**Hand-over after the customer visit: carton-handling robot**

The customer supplies handling equipment to builders of packing and palletising machines, who bolt it into their own lines. They want a floor-standing six-axis arm with a vacuum gripper, 1,500 a year.

**Work**
- Payload is 50 kg at the tool flange, gripper included. Reach is 2,050 mm from the upright turning axis to the wrist centre.
- Speeds from the foot outward: 175°/s on the first three axes, 250°/s on the next two, 355°/s on the last.
- It must turn 180° each way from straight ahead. If the control overruns there, the arm must still stop before its wiring is over-twisted.
- It returns to a taught point within 0.1 mm, approached from the same side.
- First job: corrugated cartons of 6 kg, tops 300 × 200 mm and larger, sizes mixed, no changeover. Allow 1 g of acceleration and a safety factor of 2 on the grip.
- If electric power fails, the arm holds its pose and the carton stays on. The control must know whether a carton is held.

**Fitting in**
- Floor: four M20 anchors on a 444 mm square.
- Tool face: ISO 9409-1-100-6-M8, as builders also fit their own tools.
- No more than 650 kg with gripper, lifted in by crane.
- Motor wiring may not hang outside the arm, where cartons catch it. It ends in plug-in connectors at the foot. The control cabinet is a separate job. Air is 6 bar.

**Surroundings**
Indoor halls with cardboard dust and some splashing at cleaning. Motors need shielding, and no grease may reach the cartons.

**Our means**
We have general machining, gear cutting, grinding, sheet-metal, welding, assembly and finishing shops. Outside suppliers cover castings, forgings, mouldings, extrusions, rubber, electronics and catalogue drives.

---

**What the shoulder has to hold**

The worst static case is the arm stretched out level. I set the shoulder 150 mm ahead of the turning axis, the lower arm at 870 mm, and the forearm at 1,016 mm to the wrist centre, raised 170 mm above the elbow. Stretched, that gives 150 + 870 + √(170² + 1,016²) = 2,050 mm.

The gripper takes 15 kg of the 50, which leaves 35 kg for goods at the pad. The payload's centre then lies about 210 mm beyond the flange, or 2.285 m from the shoulder: 50 × 9.81 × 2.285 = 1,120 N m. With the links I estimate 2,670 N m. A 5 kW motor with 24 N m rated, through 135:1 at 85 %, holds 24 × 135 × 0.85 = 2,754 N m. That is enough without a balancing spring, but only by 3 %.

This margin decides where the three wrist motors go. At the wrist, their 15 kg would add 15 × 9.81 × 1.03 = 152 N m compared with the elbow, and only 84 N m is spare. So they sit at the elbow and drive the wrist through concentric shafts. It also makes the castings from the elbow outward aluminium A356; turret and lower arm are ductile iron.

**Six drives**

I buy cycloidal reducers with their own main bearings, and servo motors with brakes and absolute encoders. Torque is the lower of what motor and reducer give.

| Axis | Ratio | Motor speed needed / allowed, rpm | Rated / peak, N m |
|---|---|---|---|
| J1 | 125 | 3,646 / 4,000 | 1,960 / 4,900 |
| J2 | 135 | 3,938 / 4,000 | 2,754 / 7,840 |
| J3 | 148 | 4,317 / 5,000 | 1,176 / 2,940 |
| J4 | 83 | 3,469 / 5,000 | 265 / 662 |
| J5 | 92 | 3,844 / 5,000 | 245 / 612 |
| J6 | 70 | 4,144 / 5,000 | 167 / 412 |

J3 carries 50 × 9.81 × 1.41 = 690 N m of payload, and I estimate 1,100 N m with forearm and wrist. At J5, goods and gripper make 35 × 9.81 × 0.415 + 15 × 9.81 × 0.315 = 189 N m. A 35 kg load whose centre lies much more than 100 mm beyond the pad uses up the rest. With the wrist bent sideways, J4 carries the same moment against its 265 N m. J6 holds only what lies off its centre: 35 kg at 200 mm take 69 of its 167 N m.

The forearm rolls as a whole on the J4 reducer. Its crossed-roller bearing is rated for 1,700 N m of tilt and sees about 890.

The wrist motors stand on three corners of a square, each 65 mm from the shaft axis. The fourth corner is cast on to the elbow's reducer ring and carries the forearm's moment into it. The inner two shafts run down the forearm as welded tubes with sliding splines. Bevel pairs and a spur pair lead them to J5 and J6.

We grind no tooth flanks, so the spur gears are of heat-treated 42CrMo4 and are finish-hobbed last on their ground seats. No quench can then move the teeth. J1's mesh has 0.14 mm of backlash: 0.14 / 125 / 35 × 2,465 = 0.08 mm at the pad. I expect about 1 mm from the reducers.

**Links**

The lower arm is a cored box, about 111 × 166 mm at its waist with 10 to 11 mm walls. Its section modulus is near 237,000 mm³, so J2's peak of 7,840 N m gives 33 MPa. The forearm is a 116 mm tube with an 8 mm wall. About 820 N m at its root gives 12 MPa. With the arm over a corner of the foot, the same J2 peak pulls one floor bolt with 7,840 / (√2 × 0.444) = 12.5 kN.

At 1,500 a year I sand-cast the links and the deep covers, with draft and 2 to 3 mm of stock on most machined faces. The turret's gear seats are fine-bored in one clamping, because they set the gear centres. Flat lids are 3 mm laser-cut sheet. Shafts, gears and flanges are turned.

**A full turn with the wiring inside**

J1 and J3 have hollow reducers with a 52 mm cable pipe; their motors drive from the side. J2's motor lies on its axis, so the harness goes round it through a cast duct and then up inside the lower arm. Over J1, 1,050 mm of loose cores share the twist: 181° / 1.05 m = 172° a metre. J3 has 1,095 mm for 148° each way from mid-travel. J2 has only 455 mm for 112.5°, or 247° a metre.

A fixed stop lug would cost range. A 48 mm lug against a 32 mm horn at 270 mm radius meets it 40 mm off centre, 8.5° short of the half turn. So I hang a swinging dog on the turret. The horn pushes it aside until it meets the roof of its pocket, at about 181° each way. The dog has no buffer and crumples in an overrun. I estimate that it takes 3.5 kJ before it could pass the horn, against 2.6 kJ of the moving arm. J2 and J3 end on rubber-sleeved bushes, and J2's backward travel on a cast ear. J4 to J6 have no stops.

**Gripping mixed cartons**

Lifted straight up, the carton needs 6 × 9.81 × 2 × 2 = 235 N. Four 50 mm suction cups at 30 kPa would give that, but one cup over a carton's edge opens the whole vacuum supply to air. I take a 300 mm square foam pad with 50 openings of 1,079 mm², each behind its own 0.6 mm restrictor.

A bare restrictor leaks about 2.2 l/min, so the empty pad leaks 110. The three-stage ejector draws 100 at 30 kPa, so the vacuum settles near 28 kPa. A 300 × 200 top, square to the pad, centred lengthwise and within its width, covers at least 20 whole openings. Over porous board I expect 13 kPa in each: 20 × 1,079 × 0.013 = 280 N. At 1 g sideways and a friction of 0.5, though, the carton needs 6 × 9.81 × (1 + 1 / 0.5) × 2 = 353 N.

The gripper body is a three-chamber extrusion for vacuum, silencer and exhaust, closed by two end caps. A grooved plate and a turned adapter join it to the flange.

The air valve is normally open and the vent valve normally closed, so the ejector keeps working without current. The gripper's hose and thin lead hang in a 1.5 m loop from a stay on the J4 reducer's case, past which the forearm rolls.

**Assembly and service**

Base, J1 reducer and turret go together first, then the J2 drive and the lower arm. Elbow and wrist are built and shimmed on the bench. The elbow goes on, then the drive tubes, the forearm over them, and the wrist, whose funnels lead the splines in. The harness follows, then panel, lids and the remaining covers, and last the gripper and its hose stay. Each grease bath has a nipple at one end and a drain plug at the other. Notches mark every axis's zero.

**Check against the brief**

- Payload 50 kg: to be tested. J2's 3 % rests on estimated link masses and on goods centred at the pad, so the masses must first be worked out from the model.
- Reach: met, 2,050 mm.
- Speeds: motor speed is enough on all six axes; J2 has 62 rpm left. Its torque at speed isn't shown: raising the stretched arm at 175°/s takes 2,670 / 135 / 0.85 = 23 N m at 3,938 rpm, or 9.6 kW from a 5 kW motor. The maker's curve must allow that briefly, or J2 needs a larger motor.
- 180° each way: met, with the stop at about 181°. Whether the wiring is safe there is open: the cores' makers must state the twist they bear, at J2 too. The dog's energy is to be tested, and its sum must add the J1 drive's push, up to 139 J for each degree of crumpling, as the motor can give 75 × 125 × 0.85 = 7,969 N m, past the reducer's rated peak.
- 0.1 mm return: to be tested. Lost motion counts only when the approach side changes.
- 6 kg cartons: lifting, 280 N, or 266 N if the carton sensor takes an opening, against 235 N, to be tested on real board, whose porosity I assumed. Sideways, missed: a stronger ejector must bring 353 / (19 × 1,079) = 0.0172 N/mm², or 17.2 kPa, into each opening.
- Power failure: not met yet. The valves keep the carton on only while air lasts, and that takes the tank below. Brake holding is to be tested; J2's needs about 2,670 / 135 = 20 N m.
- Carton sensing: not met yet. A carton may raise the vacuum only from about 28 to 30 kPa, so the manual has the switch taught on real goods. A swing in air pressure can hide that rise, so a light sensor in one of the two middle openings must see the carton itself. It needs another core all the way to the foot, where only the signal socket has contacts free, with a sixth pin at the tool connector, and may take up its opening, which leaves 19 / 20 × 280 = 266 N.
- Floor and tool faces: met, four 24 mm holes on 444 mm and the ISO flange.
- Mass: met, 575 of 650 kg. Four M16 eyebolts of 700 kg each lift it.
- Plugs at the foot, 6 bar air: met, with two sockets in the base's panel, and about 5.5 bar at the ejector, which needs 4.
- Motor wiring: none hangs outside, but it crosses the turret's deck in sleeves, in an open gap between the covers. The deck's cover, named below, must close that gap; whether a carton can still catch the wiring is to be tested. The gripper's hose and leads do hang outside.
- Dust and splashes: not met yet. The motor covers have no gaskets, so their joints need sealant and are to be tested, and the J1 cable pipe opens upward on the turret's deck. Water can run down it to the 400 V contacts in the base, so a sheet cover must close the deck's gap over pipe and wiring, sealed along the deck, as the pipe's mouth lies 2 mm below the deck's top; its clearance to the lower arm has to be worked out.
- Grease: every bath has seals; tightness is to be tested.

If air fails, only airtight goods that cover the whole pad stay on for a while. A tank with a non-return valve and a pressure switch must give the control time to set a carton down. The ejector needs 4 bar, and the arm's 3.5 m of 4 mm bore hose alone loses about 0.5, so the tank may fall only to 5: at 105 l/min, each minute takes 105 / (6 − 5) = 105 l. In a power cut the arm can't do so, so the manual demands a fence from the line's builders, with a gate that stays locked without current until the carton is off.

Trade-offs I accept: porous board over the whole pad bears about 12 kg at 1 g sideways, not 35. The wide gripper can reach the turret within the axes' travel, so the manual has a barred space set round the turret in the control. Turret, covers and duct may hold shrink holes, so their first castings are to be sectioned.

**To do next**

The model that follows has none of these changes yet, and all five hold up its release.

1. Ask the customer how long a carton must stay on in a power cut, then size the tank.
2. Draw the deck's cover and splash it.
3. Add the carton sensor and try it on mixed cartons.
4. Choose the stronger ejector before sizing the tank, as it may use more air.
5. Settle J2's load and torque curve, the wiring's twist and the dog's sum, and change what falls short.

design.py (build123d, millimetres) builds the pieces and their assembly, and ends with product, the parts list, where each made piece names the folder of its shop programs. Its other words: bodies: what moves as one, the first standing still; joins: how the copies of a body hold; joints: a tree, each at 0 in the pose drawn; stops: copies that meet at the end of a range; couples: gears, screws, belts and cables; followers: pushed along until they touch; order: each copy with the way it comes from, and how far; show: about six seconds of the product at work; stands: false if it is held, hung or bolted down; mounted: what a wall, door or bench holds; pushed: stays until it is moved on; yearly: how many are made in a year; spec: the ratings, loads, sizes and flows of such a product; drives: what moves each axis; tools: tool points with their payload; harnesses: wires and cables with their ends, holds and runs, cut to length. Part 1 of 5:

FILE: design.py
"""Six-axis handling arm, 50 kg at 2050 mm, with motor covers and a foam-faced vacuum gripper.

Each link is drawn about its own joint, with X across the arm, -Y forward and Z up.
"""
import math
from collections import namedtuple
from functools import cache

from build123d import *


# ---- Axes
SHOULDER_Y, SHOULDER_Z = -150, 565
ARM_LENGTH, ELBOW_RISE, FOREARM_LENGTH, FLANGE_REACH = 870, 170, 1016, 175
POSE = {"J1": 0, "J2": -12, "J3": -4, "J4": 2, "J5": -57, "J6": 16}
RANGE = {"J1": (-180, 180), "J2": (-90, 135), "J3": (-76, 220), "J4": (-360, 360), "J5": (-125, 125), "J6": (-360, 360)}
SPEED = {"J1": 175, "J2": 175, "J3": 175, "J4": 250, "J5": 250, "J6": 355}

# ---- Shop sizes
DRAFT, STOCK, LEAD_IN, EDGE = 1.2, 3, 0.8, 0.5
EDGE_BREAK = 0.3  # on the open edges of milled faces and of lids too large to tumble; too small to draw
SLIP, MILLED_SLIP, TIGHT = 0.04, 0.16, 0.02  # seats over 100 are milled, smaller ones bored; a pilot that places a gear takes the close fit at any size
J3_SLIP = 0.06  # but for the J3 reducer's, whose seat is the largest of these to be milled
RING_TIGHT = 0.01  # k5 and M6 on the ground seats of the smallest bearings
COVER_WALL, COVER_FLANGE, LID = 4, 5, 3
SCREW_PAD, COVER_GRIP, SCREW_PAD_STOCK = {5: 10, 6: 13}, 6, 2  # each screw of a cast cover bears on a milled pad
GASKET, GASKET_SET, FACE_GROOVE = 1, 0.8, 1.1  # flat rubber free and squeezed; groove for 1.5 cord
DRILL_POINT = 140
PITCH = {3: 0.5, 4: 0.7, 5: 0.8, 6: 1, 8: 1.25, 10: 1.5, 12: 1.75, 16: 2}
CLEARANCE = {3: 3.4, 4: 4.5, 5: 5.5, 6: 6.6, 8: 9, 10: 11, 12: 13.5, 16: 17.5}
HEAD = {3: (5.5, 2.5), 4: (7, 3), 5: (8.5, 4), 6: (10, 5), 8: (13, 6), 10: (16, 8), 12: (18, 10), 16: (24, 14)}  # ISO 4762: head, key
WASHER = {5: (5.3, 15, 2.5), 8: (8.4, 24, 4), 10: (10.5, 34, 5)}  # on shaft ends
PLAIN_WASHER = {6: (6.4, 12, 1.6), 8: (8.4, 15, 1.6)}  # ISO 7089, ISO 7092
DOWEL_D, DOWEL_LONG, DOWEL_HOLE = 6, 16, 9  # ISO 2338
PIN_COLLAR_D, PIN_COLLAR = {6: 8, 8: 10}, 2  # by pin; caught between the two pieces that the pin clocks
DIAMOND_LAND, DIAMOND_PLAY = 1, 0.02  # the relieved pin enters a hole that lies 0.06 nearer to the spigot or further from it
PLUG_THREAD = 8  # DIN 908
EYE_BOLT = {12: (30, 20.5), 16: (35, 27)}  # DIN 580: collar, shank
Key = namedtuple("Key", "wide high long sunk hub")
KEY = {12: Key(4, 4, 16, 2.5, 1.8), 19: Key(6, 6, 20, 3.5, 2.8), 28: Key(8, 7, 32, 4, 3.3), 30: Key(8, 7, 18, 4, 3.3)}  # DIN 6885, by shaft
BEARING = {"6001": (12, 28, 8), "6802": (15, 24, 5), "6804": (20, 32, 7), "6807": (35, 47, 7), "6812": (60, 78, 10), "6906": (30, 47, 9), "NKIB5901": (12, 24, 16)}
NKIB_INNER, END_FLOAT = 17.5, 0.02  # the width of its split inner ring; the end play to which the cross shafts and the pinion sleeve are shimmed
SHIM = 0.5  # each shim is chosen at assembly, from 0.2 to 0.8 in steps of 0.025
Seal = namedtuple("Seal", "shaft seat wide")
SHAFT_SEAL = {"J5 stem": Seal(35, 45, 7), "J6 stem": Seal(20, 30, 7), "sleeve": Seal(32, 42, 7), "core": Seal(15, 24, 7)}  # between the baths and the dry forearm
SEAL_GAP, BORE_CAP = 1, (17, 5)  # from a seal to its bearing; the cap that shuts the twist wheel's bore
Wave = namedtuple("Wave", "bore outside thick free waves fitted")
WHEEL_WAVE = Wave(26.5, 31.5, 0.5, 1.6, 4, 0.8)  # 200 N/mm: 160 N on the wheels' row of bearings, five times the weight of wheels and tubes
SLEEVE_WAVE = Wave(41, 46.5, 0.6, 1.5, 5, 1)  # 350 N/mm: 175 N draw the wrist's pinions back to where their thrust puts them
MARK_WIDE, MARK_DEEP, MARK_LONG = 2, 1.5, 8
ZERO_MARK = {"J1": 0, "J2": -40, "J3": 130, "J4": 195, "J5": 90, "J6": 90}  # a notch in the reducer's case meets one in the next link at each axis's zero


def polar(r, angle):
    return r * math.cos(math.radians(angle)), r * math.sin(math.radians(angle))


def spigot(d):
    return d - (SLIP if d <= 100 else MILLED_SLIP)


def ring(d, count, start=0):
    return [polar(d / 2, start + 360 * k / count) for k in range(count)]


def groups(d, count, pitch, start):
    """Three groups of holes, between a reducer's three crankshafts."""
    return [polar(d / 2, start + 120 * g + pitch * (k - (count - 1) / 2)) for g in range(3) for k in range(count)]


def grid(us, vs):
    return [(u, v) for u in us for v in vs]


def oblong(u0, u1, v0, v1, r):
    """An outline is its corners, counter-clockwise, each with a radius."""
    return [(u0, v0, r), (u1, v0, r), (u1, v1, r), (u0, v1, r)]


def symmetric(half):
    return half + [(-u, *rest) for u, *rest in reversed(half) if u]


# ---- Drives
Motor = namedtuple("Motor", "flange thick pilot circle screw body brake cap_d cap shaft_d shaft end_screw")
LARGE = Motor(174, 18, 114.3, 200, 12, 150, 50, 130, 45, 28, 46, 10)
MEDIUM = Motor(130, 14, 110, 145, 8, 125, 45, 100, 42, 19, 30, 8)
SMALL = Motor(90, 9, 80, 100, 6, 95, 35, 80, 30, 19, 40, 8)
MOTOR_PILOT, SHAFT_SHOULDER = 4, 6
Reducer = namedtuple("Reducer", "d flange body_d body pilot_d pilot carrier_d length screw holes out_screw out_holes")
WAIST_MOTOR_ANGLE = 114
R1 = Reducer(347, 30, 304, 80, 300, 12, 250, 96, 12, ring(326, 16, -WAIST_MOTOR_ANGLE)[1:], 16, groups(195, 3, 25, 30))
R2 = Reducer(320, 22, 280, 69, 280, 20, 245, 80, 12, ring(300, 16, 11.25), 12, groups(200, 6, 12.5, 30))
R3 = Reducer(250, 35, 214, 77, 200, 12, 180, 88, 10, ring(232, 12, 15), 12, groups(150, 3, 20, 90))
R4 = Reducer(182, 72, 170, 74, 140, 8, 150, 80, 6, ring(166, 12), 8, ring(136, 12, 15))
R5 = Reducer(166, 12, 136, 36, 136, 24, 120, 32, 6, ring(152, 12, 15), 8, groups(96, 3, 18, 60))
R6 = Reducer(130, 14, 122, 52, 90, 5, 90, 58, 8, grid((-53, 53), (-53, 53)), 6, ring(78, 6))
REDUCER_SIZE = dict(zip(POSE, (R1, R2, R3, R4, R5, R6)))
R4_GRIP, R5_END, R5_GRIP = 28, -41, 62
REDUCTION = {"J1": 35, "J2": 135, "J3": 37, "J4": 37, "J5": 41, "J6": 41}
Stage = namedtuple("Stage", "module pinion wheel wide seat bore circle backlash")  # seat: from the reducer's flange back to the wheel; backlash: off each gear
G1, G3, G4 = Stage(2.5, 28, 100, 20, 21, 72, 88, 0.07), Stage(2, 20, 80, 18, 18, 72, 88, 0.1), Stage(2, 20, 45, 16, 19, 44, 66, 0.1)
G5, G6 = G4._replace(wide=14), G4._replace(pinion=24, wheel=41, wide=14)
GEARED = {"J1": G1, "J3": G3, "J4": G4, "J5": G5, "J6": G6}
INPUT_GEAR_END, DRAW_BOLT_SEAT = 92, 81  # J2, from the motor's flange
SEAT = 4  # every carrier enters its link so far
PIPE_D, PIPE_BORE, PIPE_LENGTH, PIPE_FLANGE_D, PIPE_FLANGE = 60, 52, 160, 76, 5
SEAL_D, WRIST_SEAL_D, SEAL_WIDE, SEAL_TIGHT = 80, 72, 8, 0.3  # DIN 3760
CARRIER_SEAL, FOREARM_SEAL = 70, 116  # O-rings in the carriers' faces

BRACKET_FROM, BRACKET_TO, BRACKET_WIDE, BRACKET_HIGH, BRACKET_SCREWS = 13, 70, 24, 24, [(47, 0), (62, 0)]  # from the harness's axis
TIE_AT, TIE_NOTCH = 15, (6, 3)


def centres(stage):
    return stage.module * (stage.pinion + stage.wheel) / 2


def tip_d(module, teeth):
    return module * (teeth + 2)


# ---- Base
FOOT_WIDE, FOOT_LONG, FOOT_HIGH, BASE_TOP, BASE_HALF, BASE_WALL, BASE_ROOF = 535, 550, 26, 190, 205, 12, 26
SOLE, SOLE_HIGH = oblong(-246, 246, -246, 246, 30), 3
FLOOR_HOLES, FLOOR_HOLE = grid((-222, 222), (-222, 222)), 24  # M20 anchors
FOOT_TOOLING = grid((-258, 258), (-150, 150))  # for clamping on the mill
EYE_X, EYE_Y, EYE_SEAT, EYE_POST = 182, 262, 177, 50  # the whole robot is hoisted by four M16 eyebolts, 700 kg each
EYES = grid((-EYE_X, EYE_X), (-EYE_Y, EYE_Y))
EYE_WEB = [(EYE_X - 7, -EYE_Y - 6, 0), (EYE_X + 7, -EYE_Y + 6, 0), (127, -179, 0), (113, -191, 0)]
TRAY, TRAY_SUNK = oblong(-209, 209, -209, 209, 94), 9  # the harness's loop lies over it
TRAY_SCREWS = grid((-201, 201), (-100, 100)) + grid((-100, 100), (-201, 201))
BOX_HALF, BOX_END, BOX_TOP, PANEL_Z = 155, 300, 183, 98
PANEL_RIM, PANEL = (oblong(-146, 146, -half, half, 10) for half in (66, 72))
PANEL_SCREWS = grid((-137, 0, 137), (-57, 57))
PANEL_THICK, SOCKET_CUT_WIDE, SOCKET_SCREW_ROWS, SOCKET_LEVERS = 6, 35, (-16, 16), 57
Socket = namedtuple("Socket", "at cut span")  # the cut-out's length, and the length between the screws
POWER_SOCKET, SIGNAL_SOCKET = Socket((-102, 0), 108, 130), Socket((-38, 0), 82, 103)  # EN 175301-801, sizes 24B and 16B
SOCKETS = (POWER_SOCKET, SIGNAL_SOCKET)
SOCKET_BAY, SOCKET_BAY_DEEP = oblong(-23, 23, -58, 58, 6), 30  # cored in the window's rim, for the power socket's frame and its earth wires
Module = namedtuple("Module", "amps volts mm2 cavity contacts places")  # a contact's rating and largest wire; places: in the power socket's frame
MODULE_PLACES = [14.6 * (2.5 - k) for k in range(6)]
MODULES = {
    "main power": Module(40, 830, 6, 6, grid((-12, -4, 4, 12), [0]), MODULE_PLACES[:3]),
    "wrist power": Module(16, 500, 4, 4, grid((-9, 0, 9), (-3.5, 3.5)), MODULE_PLACES[3:5]),
    "24 V": Module(10, 160, 2.5, 3, grid(range(-10, 11, 4), (-4, 4)) + grid(range(-8, 9, 4), [0]), MODULE_PLACES[5:])}
BLOCK_Y, BLOCK_Z, BLOCK_SIZE, BLOCK_FOOT, BLOCK_HORN, BLOCK_SCREWS = 270, 180, (150, 50, 86), 34, 32, [(-52, 0), (52, 0)]  # the J1 stop
BLOCK_GRIP = 18
AIR_INLET, BATTERY_AT, BATTERY_SCREWS = (20, -30), (88, 0), [(0, -40), (0, 40)]
BOARD_AT, BOARD_SIZE, BOARD_SCREWS, STANDOFF = (86, 0), (76, 88, 1.6), grid((-33, 33), (-39, 39)), 20
ENCODER_HEADERS = {f"J{k}": at for k, at in enumerate(grid((-8, 15), (24, 6, -12)), 1)}
LINK_HEADER, CELL_HEADER = (-32, -6), (-14, -36)
LINK_NETS = ["+5V", "GND", "CELL_SENSE", "SCREEN", *(f"{j}_{line}" for j in ENCODER_HEADERS for line in ("SD", "XSD"))]
BASE_TIE_Y, BASE_TIE_Z, EARTH_STUD = 140, 58, (20, 30)


def encoder_nets(j):
    return ["+5V", "GND", "VBAT", "GND", f"{j}_SD", f"{j}_XSD", "SCREEN"]


# ---- Turret
DECK_Z, DECK_TOP, DECK_R = 282, 342, 195
DECK_TOOLING = [polar(177, a) for a in (-35, 35, 175)]  # for clamping on the mill
CHEEK_LEFT, CHEEK_RIGHT, CHEEK_R, J2_FACE, J2_MOTOR_FACE = -18, 28, 178, 33, -19
CHEEK_PAD = oblong(-CHEEK_R - 2, -150, -70, 60, 5)
CHEEK_HOLES, CHEEK_SCREW = grid([-12], (-52, 42)), (0, 132)
PEDESTAL = [(-262, 290, 8), (-70, 290, 8), (-45, 440, 40), (-150, 600, 10), (-322, 545, 20)]
TUB = symmetric([(80, 292, 12), (86, 345, 30), (130, 466, 10), (130, 685, 10)])
TUB_ROOM = symmetric([(62, 366, 14), (101, 472, 14), (101, 657, 10)])
TUB_END, TUB_RIM_AT, TUB_SLANT = -272, (-31, 669), 35
TUB_RIM = symmetric([(78, -398, 14), (126, -246, 30), (127, 20, 12)])
TUB_SCREWS = symmetric([(45, -387), (97, -308), (116, -240), (117, -158), (117, -76), (112, 8), (40, 12)])
SHOULDER_FACETS = [  # three points on each facet: x, half width, z
    [(-40, 0, 665), (-303, 50, 659), (-303, -50, 659)], [(-303, 0, 659), (-303, 50, 412), (-303, -50, 412)], [(-245, 0, 364), (-303, 50, 412), (-303, -50, 412)],
    *([(x, s * w, z) for x, w, z in facet] for s in (1, -1) for facet in (
        [(-36, 105, 662), (-170, 105, 470), (-254, 100, 660)], [(-250, 100, 660), (-250, 102, 529), (-303, 84, 657)], [(-170, 105, 474), (-254, 102, 529), (-245, 65, 364)]))]
J1_MOTOR_AT, J1_MOTOR_FACE = polar(centres(G1), WAIST_MOTOR_ANGLE), 362
WAIST_PAD, WAIST_COVER_HIGH, WAIST_WALL = oblong(-160, 116, -100, 116, 24), 256, 6  # about the motor
WAIST_COVER = oblong(-142, 99, -99, 99, 26)
WAIST_SCREWS = grid((-151, 107), (-80, 10, 95)) + [(-22, 107)]
WAIST_NOTCH_X, TUB_PORT = -100, (-72, 412)  # cable ways
DOG_FACE, DOG_PIVOT, DOG_THICK, DOG_HALF = -262, (-12, 322), 15, 24
DOG = symmetric([(46, -96, 5), (46, -68, 3), (DOG_HALF, -64, 10), (DOG_HALF, DOG_HALF - 2, DOG_HALF - 1)])
# The controller ends each axis's travel; the stops hold against the drives, and are renewed after a crash.
# In an overrun of J1 the dog crumples: it takes 3.5 kJ before it could pass the horn, and the loaded arm brings 2.6 kJ at full speed and reach.
DOG_SWING = 48  # the block swings the dog against the roof of its pocket, which ends J1 at 181 degrees each way
DOG_PAD, DOG_PAD_HALF = oblong(DOG_FACE - DOG_THICK - 2, -205, 292, 358, 4), 46
PIVOT_D, PIVOT_LONG, PIVOT_SUNK, PIVOT_THREAD = 20, 40, 24.5, (16, 22)  # ISO 7379
BUFFER_AT, BUFFER_D, BUFFER_CORE, BUFFER_LONG = (-61, -196), 52, 36, 36  # the arm's lug meets it at 137 degrees
BUFFER_SUNK, BUFFER_SCREW_SEAT = 12, 19
BACK_STOP, BACK_STOP_HIGH = oblong(168.5, 186, -20, 31, 3), 24  # and this ear at -92 degrees
DUCT_FOOT, DUCT_EAR, DUCT_SCREWS = 336, 11, grid((128, 160), (-58, 58))
TUNNEL, TUNNEL_FROM = oblong(-46, 46, 336, 404, 10), 112
DUCT_IN, DUCT_MID, DUCT_OUT = 261, 296, 323
DUCT = [(-88, 330, 16), (52, 330, 16), (52, 430, 40), (-100, 657, 50), (-240, 657, 26), (-240, 530, 40)]
DUCT_LID_SCREWS = [(-76, 346), (34, 348), (35, 430), (-42, 541), (-114, 638), (-221, 638), (-223, 536), (-151, 439)]
DECK_LUG, DECK_LUG_LONG = oblong(-226, -192, DECK_Z + 1, 300, 3), 118
TURRET_HOISTS = [(6, SHOULDER_Y, SHOULDER_Z + CHEEK_R - 4), (90, 130, DUCT_FOOT), (-185, 90, J1_MOTOR_FACE)]  # round its centre of mass, the first between two screws of the J2 reducer
DECK_TIE_Z, DUCT_CLIP = 345, (-8, 428)

# ---- Lower arm: z, inner x, outer x, half depth
ARM_ROWS = [(-70, 68, 199, 146), (-35, 68, 199, 157), (0, 68, 199, 161), (60, 70, 199, 157), (130, 77, 202, 144), (205, 90, 217, 127), (280, 104, 233, 111), (350, 118, 238, 98),
            (425, 126, 238, 88), (525, 127, 238, 83), (630, 127, 238, 83), (715, 125, 238, 91), (790, 122, 238, 112), (835, 120, 238, 123), (870, 120, 238, 127), (900, 120, 238, 124), (925, 120, 238, 116)]
ARM_WALL, ARM_CORNER = 10, 12
LOW_HUB_R, LOW_HUB_OUT, TOP_HUB_R, TOP_HUB_OUT = 158, 148, 123, 186
LOW_TOOLING = [polar(LOW_HUB_R - 8, a) for a in (240, 270, 300)] + [polar(60, a) for a in (-40, 10, 60, 110, 220)]  # for the fixture's screws
TOP_TOOLING = [polar(TOP_HUB_R - 8, a) for a in (38, 103, 118, 144)]
HUB_FACE, HATCH_FACE, TOP_FACE = 194, 250, 233
LUG, LUG_X = [(-112, 262, 6), (-58, 185, 8), (-58, 160, 6), (-36, 160, 6), (-52, 286, 6), (-108, 280, 6)], 36
LEDGE, LEDGE_X = oblong(-112, -50, 158, 176, 5), 72
# The J3 stop: a tongue on the top hub reaches over the reducer, and the elbow's buffer meets its flanks at -79 and 223 degrees
TONGUE_ANGLE, TONGUE_X, TONGUE_STEP, TONGUE_TOP, TONGUE_ROOM, ELBOW_BUFFER_AT = 70, 79, 118, 149, 154, polar(153, -38)
TONGUE = symmetric([(48, 90, 0), (48, TONGUE_TOP - 7, 3), (18, TONGUE_TOP, 10)])
SEAT_RELIEF = 160  # the J2 carrier bears outside this cored recess, under its screws
ARM_HOIST_X = 160  # over its centre of mass
LABEL_X, LABEL_FROM, LABEL_TO, ARM_LABEL_REACH = 124, 455, 560, {"-Y": 20, "+Y": 60}
ARM_LABEL, ARM_LABEL_CORE = (oblong(LABEL_X + by, LABEL_X + by + ARM_WALL, LABEL_FROM + by, LABEL_TO - by, 2) for by in (0, ARM_WALL))
HUB_BLEND = [(125, -115, 0), (144, -115, 0), (151, -74, 24), (188, -64, 0), (125, -64, 0)]
HUB_COVER = symmetric([(134, -68, 10), (148, 0, 60), (134, 116, 12)])
HUB_WINDOW = symmetric([(112, -48, 14), (122, 0, 40), (108, 100, 14)])
HUB_SCREWS = symmetric([(122, -58), (136, 20), (120, 106)])
SPOUT_D, SPOUT_END, SPOUT_BORE = 160, 258, 103
DUCT_HOLE, DUCT_FLOOR, BUSH_LONG = 100, DUCT_IN + 5, 16
HATCH, HATCH_SCREWS = oblong(-60, 60, 124, 272, 12), grid((-50, 50), (135, 260))
HATCH_FOOT = oblong(-104, 104, 118, 278, 15)
TOP_LID = symmetric([(82, 745, 14), (114, 860, 60), (106, 923, 12)])
TOP_SCREWS = symmetric([(72, 755), (94, 824), (97, 914)])
LOW_CLIP, TOP_CLIP, ARM_EARTH = (18, 168), (18, -92), (-30, 10)

# ---- Elbow
ELBOW_SIDE = [(-121, -80, 10), (84, -109, 14), (186, -71, 14), (222, 44, 12), (148, 106, 12), (50, 105, 14), (-116, 20, 10)]
ELBOW_LID_X = -237
ELBOW_LID_SCREWS = [(-112, -72), (-15, -86), (83, -100), (179, -64), (211, 41), (144, 97), (52, 96), (-28, 55), (-107, 14)]
GEARBOX = [(-141, 30), (114, 30), (114, 256), (72, 298), (-116, 293), (-141, 228)]
WING = [(-141, -100, 45), (-141, -14, 238), (-238, 50, 103), (-238, 148, 104)]
WING_LABELS = [[(34, 88, 4), (80, 88, 4), (96, 160, 4), (58, 160, 4)], [(24, 55, 4), (64, 55, 4), (68, 75, 4), (30, 75, 4)]]
REDUCER_NOOK = [(-150, -20, 0), (182, -20, 0), (140, 66, 60), (50, 138, 60), (-150, 134, 0)]
GEARBOX_FRONT, BOSS_D, J4_FACE, WRIST_MOTOR_FACE = -105, 190, -155, -50
J3_FACE, J3_MOTOR_FACE, J3_DISC_R, ELBOW_WALL = 70, 10, 134, 7
ELBOW_RIM_AT, ELBOW_SLANT = (-85, 298), 40
ELBOW_RIM = [(-234, 302, 20), (-141, 98, 30), (-113, 8, 14), (72, 5, 14), (113, 66, 14), (113, 240, 30), (66, 396, 12), (-234, 396, 12)]
ELBOW_COVER_SCREWS = [(-224, 386), (-85, 387), (56, 387), (105, 238), (106, 150), (105, 68), (66, 14), (-20, 15), (-106, 16), (-121, 60), (-139, 114), (-164, 170), (-196, 240)]
ELBOW_FACETS = [  # three points on each facet: across, down the slant, off it
    [(0, 19, 0), (50, 190, 139), (-50, 190, 139)], [(0, 190, 139), (50, 253, 138), (-50, 253, 138)], [(0, 253, 138), (50, 378, 0), (-50, 378, 0)],
    [(100, 50, 0), (100, 235, 0), (97, 190, 139)], [(100, 240, 0), (53, 378, 0), (85, 253, 138)], [(100, 58, 0), (66, 19, 0), (97, 195, 125)],
    [(-216, 305, 0), (-124, 100, 0), (-133, 190, 139)], [(-124, 100, 0), (-99, 22, 0), (-140, 190, 139)], [(-216, 305, 0), (-216, 378, 0), (-140, 253, 138)]]
EQUIPMENT_HOLES = grid((-36, 36), [282])
FRONT_FACE, FRONT_PLATE = -119, oblong(-224, 56, -72, 40, 6)
FRONT_WINDOW = oblong(-190, 34, -54, 21, 10)
FRONT_SCREWS = [(-203, 31), (-85, 31), (20, 31), (-203, -61), (-85, -61), (47, -43)]
TOOL_SOCKET, TOOL_SOCKET_D = (-45, 3), 20
VALVE_AT, VALVE_SIZE, VALVE_SCREWS, VALVE_INLET, VALVE_OUTLET = (0, -73), (42, 70, 40), [(-14, 10), (14, 10)], (0, 28), (0, 10)
WRIST_MOTOR_ANGLES = {"J4": 225, "J5": 135, "J6": 45}
WHEEL_AT, PINION_ROOM = {"J4": 70, "J5": 47, "J6": 30}, {"J4": 88, "J5": 66, "J6": 62}  # ahead of the motors' face
MOTOR_PADS = oblong(-96, 96, -96, 96, 16)  # its fourth corner ties the gearbox to the J3 ring
# Two ribs inside the wall take the threads of the low screws of cover and front plate, and run on to the J3 end, which feeds them
COVER_RIB, FRONT_RIB, RIB_DEEP = oblong(-232, 50, 381, 409, 3), oblong(-211, 12, -83, -55, 3), 10
GEAR_ROOM_D, GEAR_ROOM_FLOOR = 106, 28
WAVE_SEAT = GEAR_ROOM_FLOOR - BEARING["6804"][2] - WHEEL_WAVE.fitted - SHIM
ELBOW_TIE_X, ELBOW_HOIST = -160, (18, 10)
BUFFER_BOSS, BUFFER_BOSS_X = oblong(88, 155, -131, -60, 8), 24

# ---- Forearm and wrist
FOREARM_ROOT, ROOT_D, ROOT_THICK, TUBE_D, TUBE_WALL, CUFF_D, FOREARM_END = -231, 164, 32, 116, 8, 128, -760
HOSE_TIE_Y, HOSE_TIE, HOSE_ANGLE, COUPLING_LONG, COUPLING_THREAD, HOSE_ELBOW = -322, (5, 2), 218, 48, (14, 6), (20, -13)
# A stay from the J4 reducer's case carries the hose coupling clear of the tie, so that the forearm can roll
STAY, STAY_SCREWS = oblong(-136, 13, -12, 12, 5), [(-127, 0), (-105, 0)]
CUFF_PAD_HALF, CUFF_PAD_TOP, CUFF_PAD_ENDS, CUFF_PAD_HOLES = 24, 67, (455, 523), grid([0], (470, 505))  # for equipment; from the forearm's root
NOSE = FOREARM_LENGTH + FOREARM_END
NOSE_SCREWS, NOSE_FLANGE, CUFF_RECESS = ring(108, 8, 22.5), 14, 8
ROOT_DOWEL, NOSE_DOWEL, CARRIER_DOWEL_ANGLE = (68, 0), (54, 0), 30
CARRIER_DOWEL = polar(38, CARRIER_DOWEL_ANGLE)
NOSE_ROWS = [(0, -34, 36, 34), (80, -34, 36, 34), (165, -37, 38, 37), (NOSE - 10, -42, 42, 42)]  # y, x from, x to, half height
NECK_R, NECK_END, DISC_R, DISC_FACE, DISC_BACK = 35, 46, 65, -35, -16
BEVEL_ROOM_D, SLEEVE_D, SLEEVE_FLANGE_D, SLEEVE_FROM, NOSE_BORE_END = 58, 56, 66, 68, 16
SLEEVE_LAND, SLEEVE_RELIEF, SLEEVE_CLEAR_D = 116, (140, 220), 54  # the sleeve bears on two lands, both in the fine-bored part of the nose
Mitre = namedtuple("Mitre", "module teeth face bore front hub_d back")
BIG_MITRE, HOLLOW_MITRE, SMALL_MITRE = Mitre(2, 26, 8, 19, 21.5, 38, 45), Mitre(2, 26, 8, 30, 28, 42, SLEEVE_FROM - SHIM), Mitre(2, 18, 8, 12, 13, 22, 31)
BIG_SEAT, SMALL_SEAT = BIG_MITRE.back + SHIM, SMALL_MITRE.back + SHIM  # a shim behind each mitre gear sets its mounting distance
Splines = namedtuple("Splines", "module teeth bore long funnel")  # 20 degree involute, sliding on its flanks, packed with grease
J5_SPLINE, J6_SPLINE = Splines(1, 28, 27, 18, 4), Splines(0.8, 18, 13.5, 12, 3.5)  # J5's is the longer, and enters first
UNDERCUT_D, UNDERCUT_WIDE = 17.4, 6  # the broach runs out here, and its chips break off
SPLINE_PLAY, SPLINE_NECK, SPLINE_LEAD, SPLINE_FLOAT, CHIP_ROOM = 0.04, 10, 1.5, 0.7, 4
COLLAR_SUNK = 1.5  # how far a tube's collar stands in its funnel
Drive = namedtuple("Drive", "spline near far wall bore")  # a tube with a splined end welded into each mouth; near and far: behind the wrist centre
J5_DRIVE, J6_DRIVE, END_COLLAR, END_SPIGOT = Drive(J5_SPLINE, 256, 806, 2.5, 20), Drive(J6_SPLINE, 226, 926, 2, 0), 10, 18
J5_FACE, RING_IN, RING_R = -63, -43, 86
CASE_IN, CASE_FLOOR, CASE_RIM, CASE_HALF = 55, 70, 98, 48
CROSS_Y, SPUR_MODULE, SPUR_TEETH, SPUR_HUB, SPUR_FROM, SPUR_TO = -76, 2, 38, 72, 80, 90
CASE = [(-138, -20, 16), (-112, -CASE_HALF, 20), (48, -CASE_HALF, 32), (48, CASE_HALF, 32), (-112, CASE_HALF, 20), (-138, 20, 16)]
CASE_SCREWS = [(-130, 0)] + [(y, s * z) for y, z in ((35, 35), (-38, 41), (-108, 39)) for s in (-1, 1)]
CARTRIDGE_FROM, CARTRIDGE_TO, CARTRIDGE_D, CARTRIDGE_HEAD_D, CARTRIDGE_SCREWS = 29, 74, 40, 60, ring(50, 4, 45)
TRUNNION_D = BEARING["6812"][0] - SLIP  # f6
SHELF_TOP, J6_FACE, SHELF_HALF, HUMP_R, SHELF_BLEND = -91, -106, 65, 26, 10
FLANGE_D, FLANGE_THICK, FLANGE_RECESS, FLANGE_SCREWS, FLANGE_DOWEL, FLANGE_PIN = 125, 15, 63, ring(100, 6, 30), (50, 0), 8  # ISO 9409-1-100-6-M8

# ---- Gripper: Z runs from the tool flange to the pad, +Y is its front
ADAPTER_LONG, ADAPTER_TOP, ADAPTER_NECK, ADAPTER_FOOT = 85, (122, 10), 50, (100, 12)
ADAPTER_SCREWS, DRIVER_WAY = grid((-28, 28), (-25, 25)), 14
PLATE_LONG, PLATE_WIDE, PLATE_THICK, SLOT_PITCH, SLOTS = 400, 250, 20, 25, 10
SLOT_MOUTH, SLOT_LIP, SLOT_WIDE, SLOT_DEEP = 8, 3, 14, 9
BODY_LONG, BODY_WIDE, BODY_HIGH, BODY_WALL = 250, 240, 80, 6
CHAMBERS = [(-114, -46), (-34, 34), (46, 114)]  # vacuum, silencer, exhaust
EXHAUSTS, EXHAUST_D, EXHAUST_Z = (-94, -77, -60, -26, -9, 9, 26, 60, 77, 94), 12, 14
BODY_SEAM_Z = 26
CAP_THICK, CAP_SCREWS = 20, grid((-40, 40), (14, 66))
HANGER_SCREWS = (-75, 75)
PAD, SUCTION_THICK, FILM, FOAM = 300, 34, 0.5, 20
CELLS, CELL_PITCH, CELL_D, RESTRICTOR_D, FOAM_WEB = 10, 28, 12, 0.6, 6  # one restrictor limits the leak of each opening that the work leaves bare
SUCTION_SCREWS, PORT_Y, PORT_D, PORT_SEAL = grid((-84, 0, 84), (-40, 40)), -70, 20, 26
SUCTION_PORTS = grid((-42, 42), [PORT_Y])
EJECTOR_X, EJECTOR_D, INLET_AT, INLET_LONG, INLET_ANGLE = -24, 30, 24, 28, -65  # the thread's core lets the O-ring pass untouched
EJECTOR_BORE, EJECTOR_SEAL_AT = 25, -81  # in the wall between vacuum and silencer
EJECTOR_HEXAGON, EJECTOR_NECK, DIFFUSER_D, STAGE_PORT_D, STAGE_PORTS = 36, 22, 16, 12, (-22, -42, -62)  # all three stages draw from the vacuum chamber
RING_LEAD_ANGLE, RING_LEAD_LONG = 15, 2.5  # the O-ring's lead-in, ISO 3601-2
SWITCH_SOCKET = (22, 0, 50)
BODY_Z = ADAPTER_LONG + PLATE_THICK
SUCTION_Z = BODY_Z + BODY_HIGH
PAD_Z = SUCTION_Z + SUCTION_THICK + FILM + FOAM
CELL_ROW = [CELL_PITCH * (k - (CELLS - 1) / 2) for k in range(CELLS)]
OPENINGS = grid(CELL_ROW, [y + CELL_PITCH / 2 for y in CELL_ROW[::2]])


# ---- Outlines and features
class Side(namedtuple("Side", "origin u v out")):
    """A face of a piece: places on it are (u, v), and heights count outward."""

    def plane(self, u=0, v=0, high=0):
        return Plane(self.origin + self.u * u + self.v * v + self.out * high, self.u, self.out)

    def raised(self, high):
        return self._replace(origin=self.origin + self.out * high)

    def about(self, u, v):
        return self._replace(origin=self.plane(u, v).origin)

    def places(self, points, high=0):
        return [self.plane(u, v, high).location for u, v in points]


def side(way, at=0):
    """The face square to an axis; u and v are the other two coordinates in their order."""
    axes = {"X": Vector(1, 0, 0), "Y": Vector(0, 1, 0), "Z": Vector(0, 0, 1)}
    axis = axes.pop(way[1])
    return Side(axis * at, *axes.values(), axis * (1 if way[0] == "+" else -1))


def radial(r, angle, z):
    """The face that touches a cylinder about Z; u runs along the axis."""
    out, along = Vector(polar(1, angle)), Vector(0, 0, 1)
    return Side(out * r + along * z, along, out.cross(along), out)


def corners(outline):
    """Each corner with the ways into and out of it and the angle that it turns."""
    points = [Vector(p[0], p[1]) for p in outline]
    for k, p in enumerate(points):
        a, b = (p - points[k - 1]).normalized(), (points[(k + 1) % len(points)] - p).normalized()
        yield p, a, b, math.atan2(a.cross(b).Z, a.dot(b))


def inset(outline, by, least=2):
    moved = []
    for (p, a, b, turn), (_, _, r) in zip(corners(outline), outline):
        q = p + Vector(-a.Y - b.Y, a.X + b.X) * (by / (1 + a.dot(b)))
        moved.append((q.X, q.Y, r and max(r - by * math.copysign(1, turn), least)))
    return moved


def arcs(outline):
    """Start, end and radius of each corner's arc; the radius is negative where it turns clockwise."""
    return [(p - a * (r * math.tan(abs(turn) / 2)), p + b * (r * math.tan(abs(turn) / 2)), math.copysign(r, turn))
            for (p, a, b, turn), (_, _, r) in zip(corners(outline), outline)]


def sketch(on, outline, high=0):
    if on.u.cross(on.v).dot(on.out) < 0:
        outline = [(u, -v, r) for u, v, r in reversed(outline)]
    rounds = arcs(outline)
    edges = [Edge.make_line(rounds[k - 1][1], start) for k, (start, _, _) in enumerate(rounds)]
    edges += [Edge.make_tangent_arc(start, line % 1, end) for line, (start, end, r) in zip(edges, rounds) if r]
    with BuildSketch(on.plane(high=high)) as drawn:
        add(Face(Wire(edges)), clean=False)
    return drawn.sketch


def pad(on, outline, high, draft=0, mode=Mode.ADD):
    """An outline raised from a face, with draft."""
    if draft:
        loft([sketch(on, outline), sketch(on, inset(outline, abs(high) * math.tan(math.radians(draft))), high)], ruled=True, mode=mode)
    else:
        extrude(sketch(on, outline), high, dir=on.out, mode=mode)


def revolved(on, profile, mode=Mode.ADD):
    """A profile of (radius, height[, corner radius]) turned about a face's normal."""
    half = Side(on.origin, on.u, on.out, on.u.cross(on.out))
    revolve(sketch(half, [(*p, 0)[:3] for p in profile]), Axis(on.origin, on.out), mode=mode)


def boss(on, d, high, round_by=0, mode=Mode.ADD):
    tip = d / 2 - high * math.tan(math.radians(DRAFT))
    revolved(on, [(0, 0), (d / 2, 0), (tip, high, round_by), (0, high)], mode)


def faceted(facets, inside, radius=0, wall=0, floor=-500):
    """A block trimmed to its facets, with rounded edges; with a wall, the room inside it."""
    with BuildPart(Plane.XY.offset(floor)) as body:
        Box(1400, 1400, 1000, align=(Align.CENTER, Align.CENTER, Align.MIN))
        for a, b, c in ([Vector(p) for p in facet] for facet in facets):
            out = (b - a).cross(c - a).normalized()
            split(bisect_by=Plane(a, z_dir=out if out.dot(a - Vector(inside)) > 0 else -out).offset(-wall), keep=Keep.BOTTOM)
        if radius:
            fillet([e for e in body.edges() if e.center().Z > floor + 0.1], radius)
    return body.part


Feature = namedtuple("Feature", "kind on sizes")
FEATURES = []  # the machined features, in the order in which they are drawn
CENTRE, TOP = [(0, 0)], side("+Z")


def sink(on, points, profile):
    with BuildPart(mode=Mode.PRIVATE) as tool:
        revolved(TOP, profile)
    with Locations(*on.places(points)):
        add(tool.part, mode=Mode.SUBTRACT)


def point(d):
    return d / 2 / math.tan(math.radians(DRILL_POINT / 2))


def drilled(on, points, d, deep, above=0, reamed=False):
    FEATURES.append(Feature("drilled", on, dict(points=points, d=d, deep=deep, above=above, reamed=reamed)))
    sink(on, points, [(0, -deep - point(d)), (d / 2, -deep), (d / 2, above), (0, above)])


def tapped(on, points, d, deep, pitch=None, drill=None):
    pitch = pitch or PITCH[d]
    core, drill = round(d - pitch + 0.01, 1), drill or deep + 3 * pitch
    FEATURES.append(Feature("tapped", on, dict(points=points, d=d, deep=deep, pitch=pitch, core=core, drill=drill)))
    sink(on, points, [(0, -drill - point(core)), (core / 2, -drill), (core / 2, -deep), (d / 2, -deep), (d / 2, 0), (0, 0)])


def bored(on, d, deep, points=CENTRE, above=0, cored=0, fit=False, fine=False):
    """A flat-bottomed bore or spot face; one that fits has a lead-in. cored: the hole that is there before; fine: H7, in one clamping with the piece's other gear seats."""
    FEATURES.append(Feature("bored", on, dict(points=points, d=d, deep=deep, above=above, cored=cored, fit=fit, fine=fine)))
    mouth = [(d / 2, -LEAD_IN), (d / 2 + LEAD_IN, 0)] if fit else [(d / 2, above)]
    sink(on, points, [(0, -deep), (d / 2, -deep), *mouth, (0, above)])


def pocket(on, outline, deep, above=0, band=None):
    """band: how far in from the outline there is metal to cut."""
    FEATURES.append(Feature("pocket", on, dict(outline=outline, deep=deep, above=above, band=band)))
    pad(on.raised(-deep), outline, deep + above, mode=Mode.SUBTRACT)


def faced(on, outline, band=None, above=STOCK + 1):
    pocket(on, inset(outline, -10, 26), 0, above, band and band + 10)


def slot(on, start, end, wide, deep):
    FEATURES.append(Feature("slot", on, dict(start=start, end=end, wide=wide, deep=deep)))
    a, b = on.plane(*start).origin, on.plane(*end).origin
    with BuildSketch(Plane((a + b) / 2, b - a, on.out)) as way:
        SlotCenterToCenter((b - a).length, wide)
    extrude(way.sketch, -deep, mode=Mode.SUBTRACT)


def rim_mark(on, d, j, long=MARK_LONG):
    slot(on, polar(d / 2 - MARK_DEEP + MARK_WIDE / 2, ZERO_MARK[j]), polar(d / 2 + MARK_WIDE, ZERO_MARK[j]), MARK_WIDE, long)


def face_mark(on, d, j):
    slot(on, polar(d / 2, ZERO_MARK[j]), polar(d / 2 + MARK_LONG, ZERO_MARK[j]), MARK_WIDE, MARK_DEEP)


def dowel_hole(on, at, tight=0):
    drilled(on, [at], DOWEL_D - tight, DOWEL_HOLE, reamed=True)


def collar_seat(on, at, d):
    bored(on, PIN_COLLAR_D[d] + 0.5, PIN_COLLAR + 0.2, [at])


def key_seat(d, z):
    key = KEY[d]
    reach = (key.long - key.wide) / 2
    slot(side("+X", d / 2), (0, z - reach), (0, z + reach), key.wide - TIGHT, key.sunk)


def keyway(d, z0, z1):
    key = KEY[d]
    FEATURES.append(Feature("keyway", TOP, dict(wide=key.wide, to=d / 2 + key.hub, z0=z0, z1=z1)))
    pad(side("+Z", z0), oblong(0, d / 2 + key.hub, -key.wide / 2, key.wide / 2, 0), z1 - z0, mode=Mode.SUBTRACT)


def stepped(start, outside, inside=(), edge=EDGE):
    """The half section of a turned piece, from steps (diameter, up to z), with its outer corners chamfered."""
    def chain(steps):
        return [p for (d, z), (_, before) in zip(steps, [(0, start), *steps]) for p in ((d / 2, before), (d / 2, z))]

    profile = []
    for p, a, b, turn in corners(chain(outside) + chain(inside or [(0, outside[-1][1])])[::-1]):
        profile += [p - a * edge, p + b * edge] if turn > 0 and p.X and edge else [p]
    return [(p.X, p.Y) for p in profile]


def turned(start, outside, inside=(), edge=EDGE):
    FEATURES.append(Feature("turned", TOP, dict(start=start, outside=outside, inside=inside, edge=edge)))
    revolved(TOP, stepped(start, outside, inside, edge))


def groove(root_d, top_d, z0, z1):
    FEATURES.append(Feature("groove", TOP, dict(root_d=root_d, top_d=top_d, z0=z0, z1=z1)))
    revolved(TOP, [(root_d / 2, z0), (top_d / 2 + 1, z0), (top_d / 2 + 1, z1), (root_d / 2, z1)], Mode.SUBTRACT)


def undercut(on, bore, d, deep, wide):
    FEATURES.append(Feature("undercut", on, dict(bore=bore, d=d, deep=deep, wide=wide)))
    revolved(on, oblong(bore / 2 - 1, d / 2, -deep - wide, -deep, 0), Mode.SUBTRACT)


def face_groove(on, d):
    revolved(on, oblong(d / 2 - 1.5, d / 2 + 0.5, -FACE_GROOVE, 1, 0), Mode.SUBTRACT)


BACKLASH = 0.04  # off each gear outside the motors' stages


def flank(module, teeth, backlash=BACKLASH, addendum=1):
    """Radius and half angle of a tooth gap, from root to tip: 20 degree involute."""
    pitch_r, pressure = module * teeth / 2, math.radians(20)
    base, root = pitch_r * math.cos(pressure), pitch_r - 1.25 * module
    low, top = max(base, root), pitch_r + addendum * module

    def half(r):
        roll = math.acos(min(base / r, 1))
        return math.degrees((math.pi * module / 2 + backlash) / (2 * pitch_r) + math.tan(roll) - roll - math.tan(pressure) + pressure)

    return [(r, half(r)) for r in [root] * (root < base) + [low, pitch_r, top]]


def tooth_gap(module, teeth):
    left, right = ([polar(r, s * a) for r, a in flank(module, teeth)] for s in (1, -1))
    with BuildSketch() as gap:
        with BuildLine():
            ThreePointArc(left[-3:])
            ThreePointArc(right[-3:])
            Polyline(*left[-3::-1], *right[:-2])
            Polyline(left[-1], Vector(left[-1]) * 1.04, Vector(right[-1]) * 1.04, right[-1])
        make_face()
    return gap.sketch


def toothed(module, teeth, backlash=BACKLASH, addendum=1):
    gaps = [[[polar(r, 360 * (k + 0.5) / teeth + s * a) for r, a in flank(module, teeth, backlash, addendum)] for s in (1, -1)] for k in range(teeth)]
    edges = []
    for (left, right), (before, _) in zip(gaps, gaps[-1:] + gaps):
        root = left[-3::-1] + right[:-2]
        edges += [Edge.make_line(before[-1], right[-1]), Edge.make_three_point_arc(*right[-3:]), *map(Edge.make_line, root, root[1:]), Edge.make_three_point_arc(*left[-3:])]
    return Wire(edges)


def hobbed(module, teeth, z0, z1, backlash=BACKLASH):
    FEATURES.append(Feature("hobbed", TOP, dict(module=module, teeth=teeth, backlash=backlash, z0=z0, z1=z1)))
    rim = module * (teeth / 2 - 1.5)
    revolved(TOP, oblong(rim, rim + 3 * module, z0, z1, 0), Mode.SUBTRACT)
    extrude(Pos(0, 0, z0) * Face(toothed(module, teeth, backlash), [Wire.make_circle(rim)]), z1 - z0, dir=(0, 0, 1))


def spline_teeth(spline):
    module, teeth = spline[:2]
    FEATURES.append(Feature("hobbed", TOP, dict(module=module, teeth=teeth, backlash=SPLINE_PLAY, z0=0, z1=spline.long)))
    extrude(Face(Wire.make_circle(module * teeth), [toothed(module, teeth, SPLINE_PLAY, 1.25)]), spline.long, dir=(0, 0, 1), mode=Mode.SUBTRACT)

def spline_socket(spline, z0, z1):
    outline = toothed(spline.module, spline.teeth, 0, 1.25)
    FEATURES.append(Feature("spline", TOP, dict(outline=outline, z0=z0, z1=z1)))
    extrude(Pos(0, 0, z0) * Face(outline), z1 - z0, dir=(0, 0, 1), mode=Mode.SUBTRACT)


def funnel(on, d, by):
    FEATURES.append(Feature("funnel", on, dict(d=d, by=by)))
    sink(on, CENTRE, [(0, -by), (d / 2, -by), (d / 2 + by, 0), (0, 0)])


def ring_bore(on, at, d, deep):
    """A reamed bore with a slender lead-in, for an O-ring that seals radially."""
    mouth = d / 2 + RING_LEAD_LONG * math.tan(math.radians(RING_LEAD_ANGLE))
    drilled(on, [at], d, deep, reamed=True)
    FEATURES.append(Feature("ring_lead", on, dict(at=at, d=d, angle=RING_LEAD_ANGLE, long=RING_LEAD_LONG)))
    sink(on, [at], [(0, -RING_LEAD_LONG), (d / 2, -RING_LEAD_LONG), (mouth, 0), (0, 0)])


def grease_port(on, points, deep, above=8):
    """A spot face and an M10 x 1 port into a grease bath, for DIN 71412 nipples and DIN 908 plugs."""
    bored(on, 18, 0, points, above)
    tapped(on, points, 10, 11, pitch=1, drill=deep)


def eye_thread(on, points, d):
    tapped(on, points, d, math.ceil(EYE_BOLT[d][1] + 1.5 * PITCH[d]))


def eye_seat(on, points, d, above):
    """A spot face and a thread for a DIN 580 eyebolt."""
    bored(on, EYE_BOLT[d][0] + 2, 0, points, above)
    eye_thread(on, points, d)


def motor_holes(motor):
    return ring(motor.circle, 4, 45)


def motor_seat(on, motor, room_d, room_deep, fine=False):
    bored(on, motor.pilot, MOTOR_PILOT + 1, fit=True, fine=fine)
    bored(on.raised(-MOTOR_PILOT - 1), room_d, room_deep - MOTOR_PILOT - 1)
    thread = {12: 21, 8: 13.5, 6: 13}[motor.screw]
    tapped(on, motor_holes(motor), motor.screw, thread, drill=thread + 2 * PITCH[motor.screw])  # blind, to keep the bath shut


def seal_seat(on, wall):
    bored(on, PIPE_D + 4, wall)
    bored(on, SEAL_D, SEAL_WIDE, cored=PIPE_D + 4, fit=True)


def bracket_seat(on):
    pocket(on, oblong(20, BRACKET_TO + 1, -22, 22, 7), 0, STOCK + 1)
    tapped(on, BRACKET_SCREWS, 6, 11)


def buffer_seat(on, at):
    bored(on, BUFFER_D + 12, 0, [at], above=STOCK + 1)
    bored(on, BUFFER_CORE, BUFFER_SUNK, [at], fit=True)
    tapped(on.raised(-BUFFER_SUNK), [at], 16, 27, drill=31)


def flipped(points):
    return [(u, -v) for u, v in points]


# ---- Faces that two pieces share
SHOULDER = (SHOULDER_Y, SHOULDER_Z)
PANEL_FACE = side("+Y", BOX_END).about(0, PANEL_Z)
BASE_CEILING = side("-Z", BASE_TOP - BASE_ROOF + 2)
WAIST_FACE = side("+Z", J1_MOTOR_FACE).about(*J1_MOTOR_AT)
_run, _rise = polar(1, 90 - TUB_SLANT)
TUB_FACE = Side(Vector(TUB_RIM_AT[0], SHOULDER_Y, TUB_RIM_AT[1]), Vector(0, -1, 0), Vector(_run, 0, _rise), Vector(-_rise, 0, _run))
_run, _rise = polar(1, ELBOW_SLANT)
ELBOW_FACE = Side(Vector(0, *ELBOW_RIM_AT), Vector(1, 0, 0), Vector(0, _run, -_rise), Vector(0, _rise, _run))
FRONT = side("-Y", FRONT_FACE)
_out = (Vector(WING[1]) - Vector(WING[0])).cross(Vector(WING[2]) - Vector(WING[0])).normalized()
_level = _out.cross(Vector(0, 0, 1)).normalized()
WING_FACE = Side(Vector(WING[0]), _level, _level.cross(_out), _out)
CHEEK_BACK = side("-X", CHEEK_LEFT + 2).about(*SHOULDER)
STAY_SEAT = radial(R4.d / 2 - 1, HOSE_ANGLE, J4_FACE - HOSE_TIE_Y)
BLOCK_SEAT, DOG_SEAT = side("+Z", BLOCK_Z).about(-DOG_PIVOT[0], BLOCK_Y), side("-Y", DOG_FACE).about(*DOG_PIVOT)
WRIST_SEAL_AT = CASE_FLOOR - BEARING["6812"][2] - SEAL_WIDE - 1
LOW_SEAT, TOP_SEAT = J2_FACE + R2.length, J3_FACE + R3.length
LOW_BOLTS, TOP_BOLTS = side("+X", LOW_HUB_OUT - 3), side("+X", TOP_HUB_OUT - 3).about(0, ARM_LENGTH)
TRAY_SEAT = side("-Z", TRAY_SUNK)
_out, _across = Vector(0, *polar(1, TONGUE_ANGLE)), Vector(0, *polar(1, TONGUE_ANGLE - 90))
TONGUE_TIP = Side(Vector(TONGUE_X, 0, ARM_LENGTH), _across, _out, Vector(1, 0, 0))
TONGUE_BACK = Side(Vector(ARM_HOIST_X, 0, ARM_LENGTH) + _out * TONGUE_TOP, Vector(1, 0, 0), _across, _out)
DUCT_CLIP_FACE = side("+X", DUCT_IN + 14)
BRACKET_SEAT = {
    "base": Side(Vector(0, BASE_TIE_Y, BASE_TIE_Z), Vector(0, 0, 1), Vector(1, 0, 0), Vector(0, 1, 0)), "turret": side("+Z", DECK_TIE_Z),
    "elbow": Side(Vector(ELBOW_TIE_X, 0, 0), Vector(0, 0, -1), Vector(0, -1, 0), Vector(-1, 0, 0))}
GREASE = {  # face, inlet, depth to the bath; a bath is filled with its drain plug out
    "J1": (side("+Z", DUCT_FOOT), [(88, 58)], 14),
    "J2": (side("+Z", SHOULDER_Z + CHEEK_R - 8), [(6, SHOULDER_Y + 42)], 66),
    "J3": (side("-Z", 3 - J3_DISC_R), [(40, -14)], 52),
    "J4": (side("+X", 111), [(-88, ELBOW_RISE)], 64),
    "J5": (side("+X", 36), [(SLEEVE_FROM - 7, 0)], 14),
    "J6": (side("-Y", -136), [(77, -10)], 23),
}
DRAIN = {  # each bath has its outlet at the reducer's far end, so that fresh grease passes all gears: face, depth
    "J1": (radial(R1.body_d / 2 - 1, 240, 66), 28), "J2": (radial(R2.body_d / 2 - 1, 290, 56), 19),
    "J3": (radial(R3.body_d / 2 - 1, 112, 62), 18), "J4": (radial(R4.d / 2 - 1, 15, 40), 34),
    "J5": (side("-Z", R5_END).about(21, 0), 13), "J6": (radial(R6.body_d / 2 - 1, 0, 40), 17)}


# ---- Castings: the outer body and the room as cast, then the machining
def hollowed(body, room):
    add(body)
    add(room, mode=Mode.SUBTRACT)


@cache
def base_body():
    w, l, foot = FOOT_WIDE / 2, FOOT_LONG / 2, side("+Z", SOLE_HIGH)
    with BuildPart() as body:
        pad(foot, oblong(-BASE_HALF, BASE_HALF, -BASE_HALF, BASE_HALF, 90), BASE_TOP - 6 - SOLE_HIGH, 2)
        fillet(body.edges().group_by(Axis.Z)[-1], 18)
        pad(foot, oblong(-BOX_HALF, BOX_HALF, 100, BOX_END + STOCK + 4, 10), BOX_TOP - SOLE_HIGH, DRAFT)
        pad(foot, oblong(-w, w, -l, l, 36), FOOT_HIGH - SOLE_HIGH, 3)
        pad(foot, SOLE, -SOLE_HIGH - STOCK, 3)
        boss(side("+Z", BASE_TOP - 12), R1.carrier_d + 40, 12 + STOCK)
        for at in EYES:
            boss(foot.about(*at), EYE_POST, EYE_SEAT + STOCK - SOLE_HIGH)
        for web in (oblong(-EYE_X, EYE_X, EYE_Y - 20, EYE_Y + 20, 0), EYE_WEB, [(-x, y, r) for x, y, r in reversed(EYE_WEB)]):
            pad(foot, web, EYE_SEAT - 2 * SOLE_HIGH, DRAFT)
    return body.part


@cache
def base_room():
    half = BASE_HALF - BASE_WALL
    with BuildPart() as room:
        pad(side("+Z", -STOCK - 1), oblong(-half, half, -half, half, 78), BASE_TOP - BASE_ROOF + STOCK + 1, 2)
        fillet(room.edges().group_by(Axis.Z)[-1], 8)
        pad(PANEL_FACE.raised(12), inset(PANEL_RIM, 17, 10), -150)
        pad(PANEL_FACE.raised(12).about(*POWER_SOCKET.at), SOCKET_BAY, -12 - SOCKET_BAY_DEEP)
        pad(side("-Z", BASE_TOP), oblong(-16, 16, BASE_TIE_Y - 24, BASE_TIE_Y + STOCK, 4), BASE_TOP - BASE_TIE_Z - 38, DRAFT, Mode.SUBTRACT)
    return room.part


def make_base():
    top = side("+Z", BASE_TOP)
    with BuildPart() as base:
        hollowed(base_body(), base_room())
        drilled(side("+Z", FOOT_HIGH), FOOT_TOOLING, CLEARANCE[6], FOOT_HIGH + STOCK + 1)
        pocket(side("-Z"), inset(SOLE, -3), 0, STOCK + 1, band=85)
        pocket(side("-Z"), inset(TRAY, -1), TRAY_SUNK, band=50)
        tapped(TRAY_SEAT, TRAY_SCREWS, 5, 9)
        bored(top, R1.carrier_d + 50, 0, above=STOCK + 1)
        bored(top, R1.carrier_d, SEAT, fit=True)
        rim_mark(top, R1.carrier_d + 40, "J1", 5)
        bored(top.raised(-SEAT), PIPE_D, BASE_ROOF)
        bored(top.raised(-SEAT), PIPE_FLANGE_D, PIPE_FLANGE, cored=PIPE_D, fit=True)
        drilled(top.raised(-SEAT), flipped(R1.out_holes), CLEARANCE[R1.out_screw], BASE_ROOF)
        bored(BASE_CEILING, 28, 0, flipped(R1.out_holes), above=4)
        faced(PANEL_FACE, PANEL_RIM, band=25, above=STOCK + 5)
        tapped(PANEL_FACE, PANEL_SCREWS, 6, 12)
        bracket_seat(BRACKET_SEAT["base"])
        pocket(BLOCK_SEAT, oblong(-80, 80, -30, 46, 11), 0, STOCK + 1)
        tapped(BLOCK_SEAT, BLOCK_SCREWS, 16, 37)
        bored(side("+Z", EYE_SEAT), EYE_POST - 6, 0, EYES, above=STOCK + 1)
        eye_thread(side("+Z", EYE_SEAT), EYES, 16)
        bored(side("+Z", FOOT_HIGH - 2), 44, 0, FLOOR_HOLES, above=4)
        drilled(side("+Z", FOOT_HIGH - 2), FLOOR_HOLES, FLOOR_HOLE, FOOT_HIGH)
    return base.part


@cache
def turret_body():
    left, right = side("-X").about(*SHOULDER), side("+X").about(*SHOULDER)
    (x0, y0), _, (x1, y1), _ = [(u + J1_MOTOR_AT[0], v + J1_MOTOR_AT[1]) for u, v, _ in WAIST_PAD]
    plinth = oblong(y0 + 1, y1 + 4, DECK_Z + 8, J1_MOTOR_FACE + STOCK + 4, 8)  # its underside is the floor of the J1 pinion's bath
    fall = DECK_R * math.tan(math.radians(DRAFT))
    with BuildPart() as body:
        revolved(TOP, [(0, DECK_Z - 10), (DECK_R - 12, DECK_Z - 10), (DECK_R - 12, DECK_Z + 12, 3), (DECK_R, DECK_Z + 16, 4), (DECK_R, DECK_TOP - 10, 6), (DECK_R - 14, DECK_TOP + 4), (0, DECK_TOP + 4)])
        pad(side("+Y", -DECK_R - 1), symmetric([(0, DECK_Z - 2 - fall, 0), (DECK_R + 1, DECK_Z - 2, 0), (DECK_R + 1, DECK_TOP + 1 - fall, 0), (0, DECK_TOP + 1, 0)]), 2 * DECK_R + 2, mode=Mode.INTERSECT)
        boss(left, 2 * CHEEK_R, -CHEEK_LEFT, 8)
        boss(right, 2 * CHEEK_R, CHEEK_RIGHT, 6)
        boss(right, R2.d + 8, J2_FACE + STOCK)
        for way, thick, reach in (("-X", -CHEEK_LEFT - 2, -x0), ("+X", CHEEK_RIGHT - 2, x1)):
            pad(side(way), PEDESTAL, thick, DRAFT)
            pad(side(way), plinth, reach, DRAFT)
            pad(side(way), DOG_PAD, DOG_PAD_HALF + DOG_PIVOT[0] * side(way).out.X, DRAFT)
        pad(side("-X"), DECK_LUG, DECK_LUG_LONG, DRAFT)
        pad(right, BACK_STOP, J2_FACE + BACK_STOP_HIGH, DRAFT)
        pad(side("+X"), oblong(-17, 17, DUCT_FOOT, DECK_TIE_Z, 3), BRACKET_TO + 2)
        pad(left, CHEEK_PAD, -CHEEK_LEFT + 8, DRAFT)
        boss(right.about(*BUFFER_AT), BUFFER_D + 8, J2_FACE + STOCK)
        boss(left.about(*polar(CHEEK_R - 27, 76)), 44, -CHEEK_LEFT + 8, 4)
        pad(side("-X").about(SHOULDER_Y, 0), TUB, -TUB_END, DRAFT)
        pad(TUB_FACE.raised(STOCK), oblong(-134, 134, -440, 20, 0), 400, mode=Mode.SUBTRACT)
    return body.part


@cache
def turret_room():
    with BuildPart() as room:
        pad(side("-X", J2_MOTOR_FACE - STOCK).about(SHOULDER_Y, 0), TUB_ROOM, -TUB_END, -DRAFT)
        boss(side("-X", J2_FACE + STOCK + 1).about(*SHOULDER), R2.pilot_d - 2 * STOCK, R2.pilot + 1, 3)
        boss(side("-X", J2_FACE).about(*SHOULDER), 240, R2.pilot + 14, 5)
        for at in motor_holes(LARGE):
            boss(side("+X", -2).about(*SHOULDER).about(*at), 30, 14.5, 3, Mode.SUBTRACT)
        boss(side("+X", J2_MOTOR_FACE - STOCK - 1).about(*SHOULDER), LARGE.pilot - 2 * STOCK, STOCK + 3)
        boss(side("-Y", -30).about(*TUB_PORT), 42, 55)
        boss(side("+Z", DECK_Z - 12), 256, 55, 5)
    return room.part
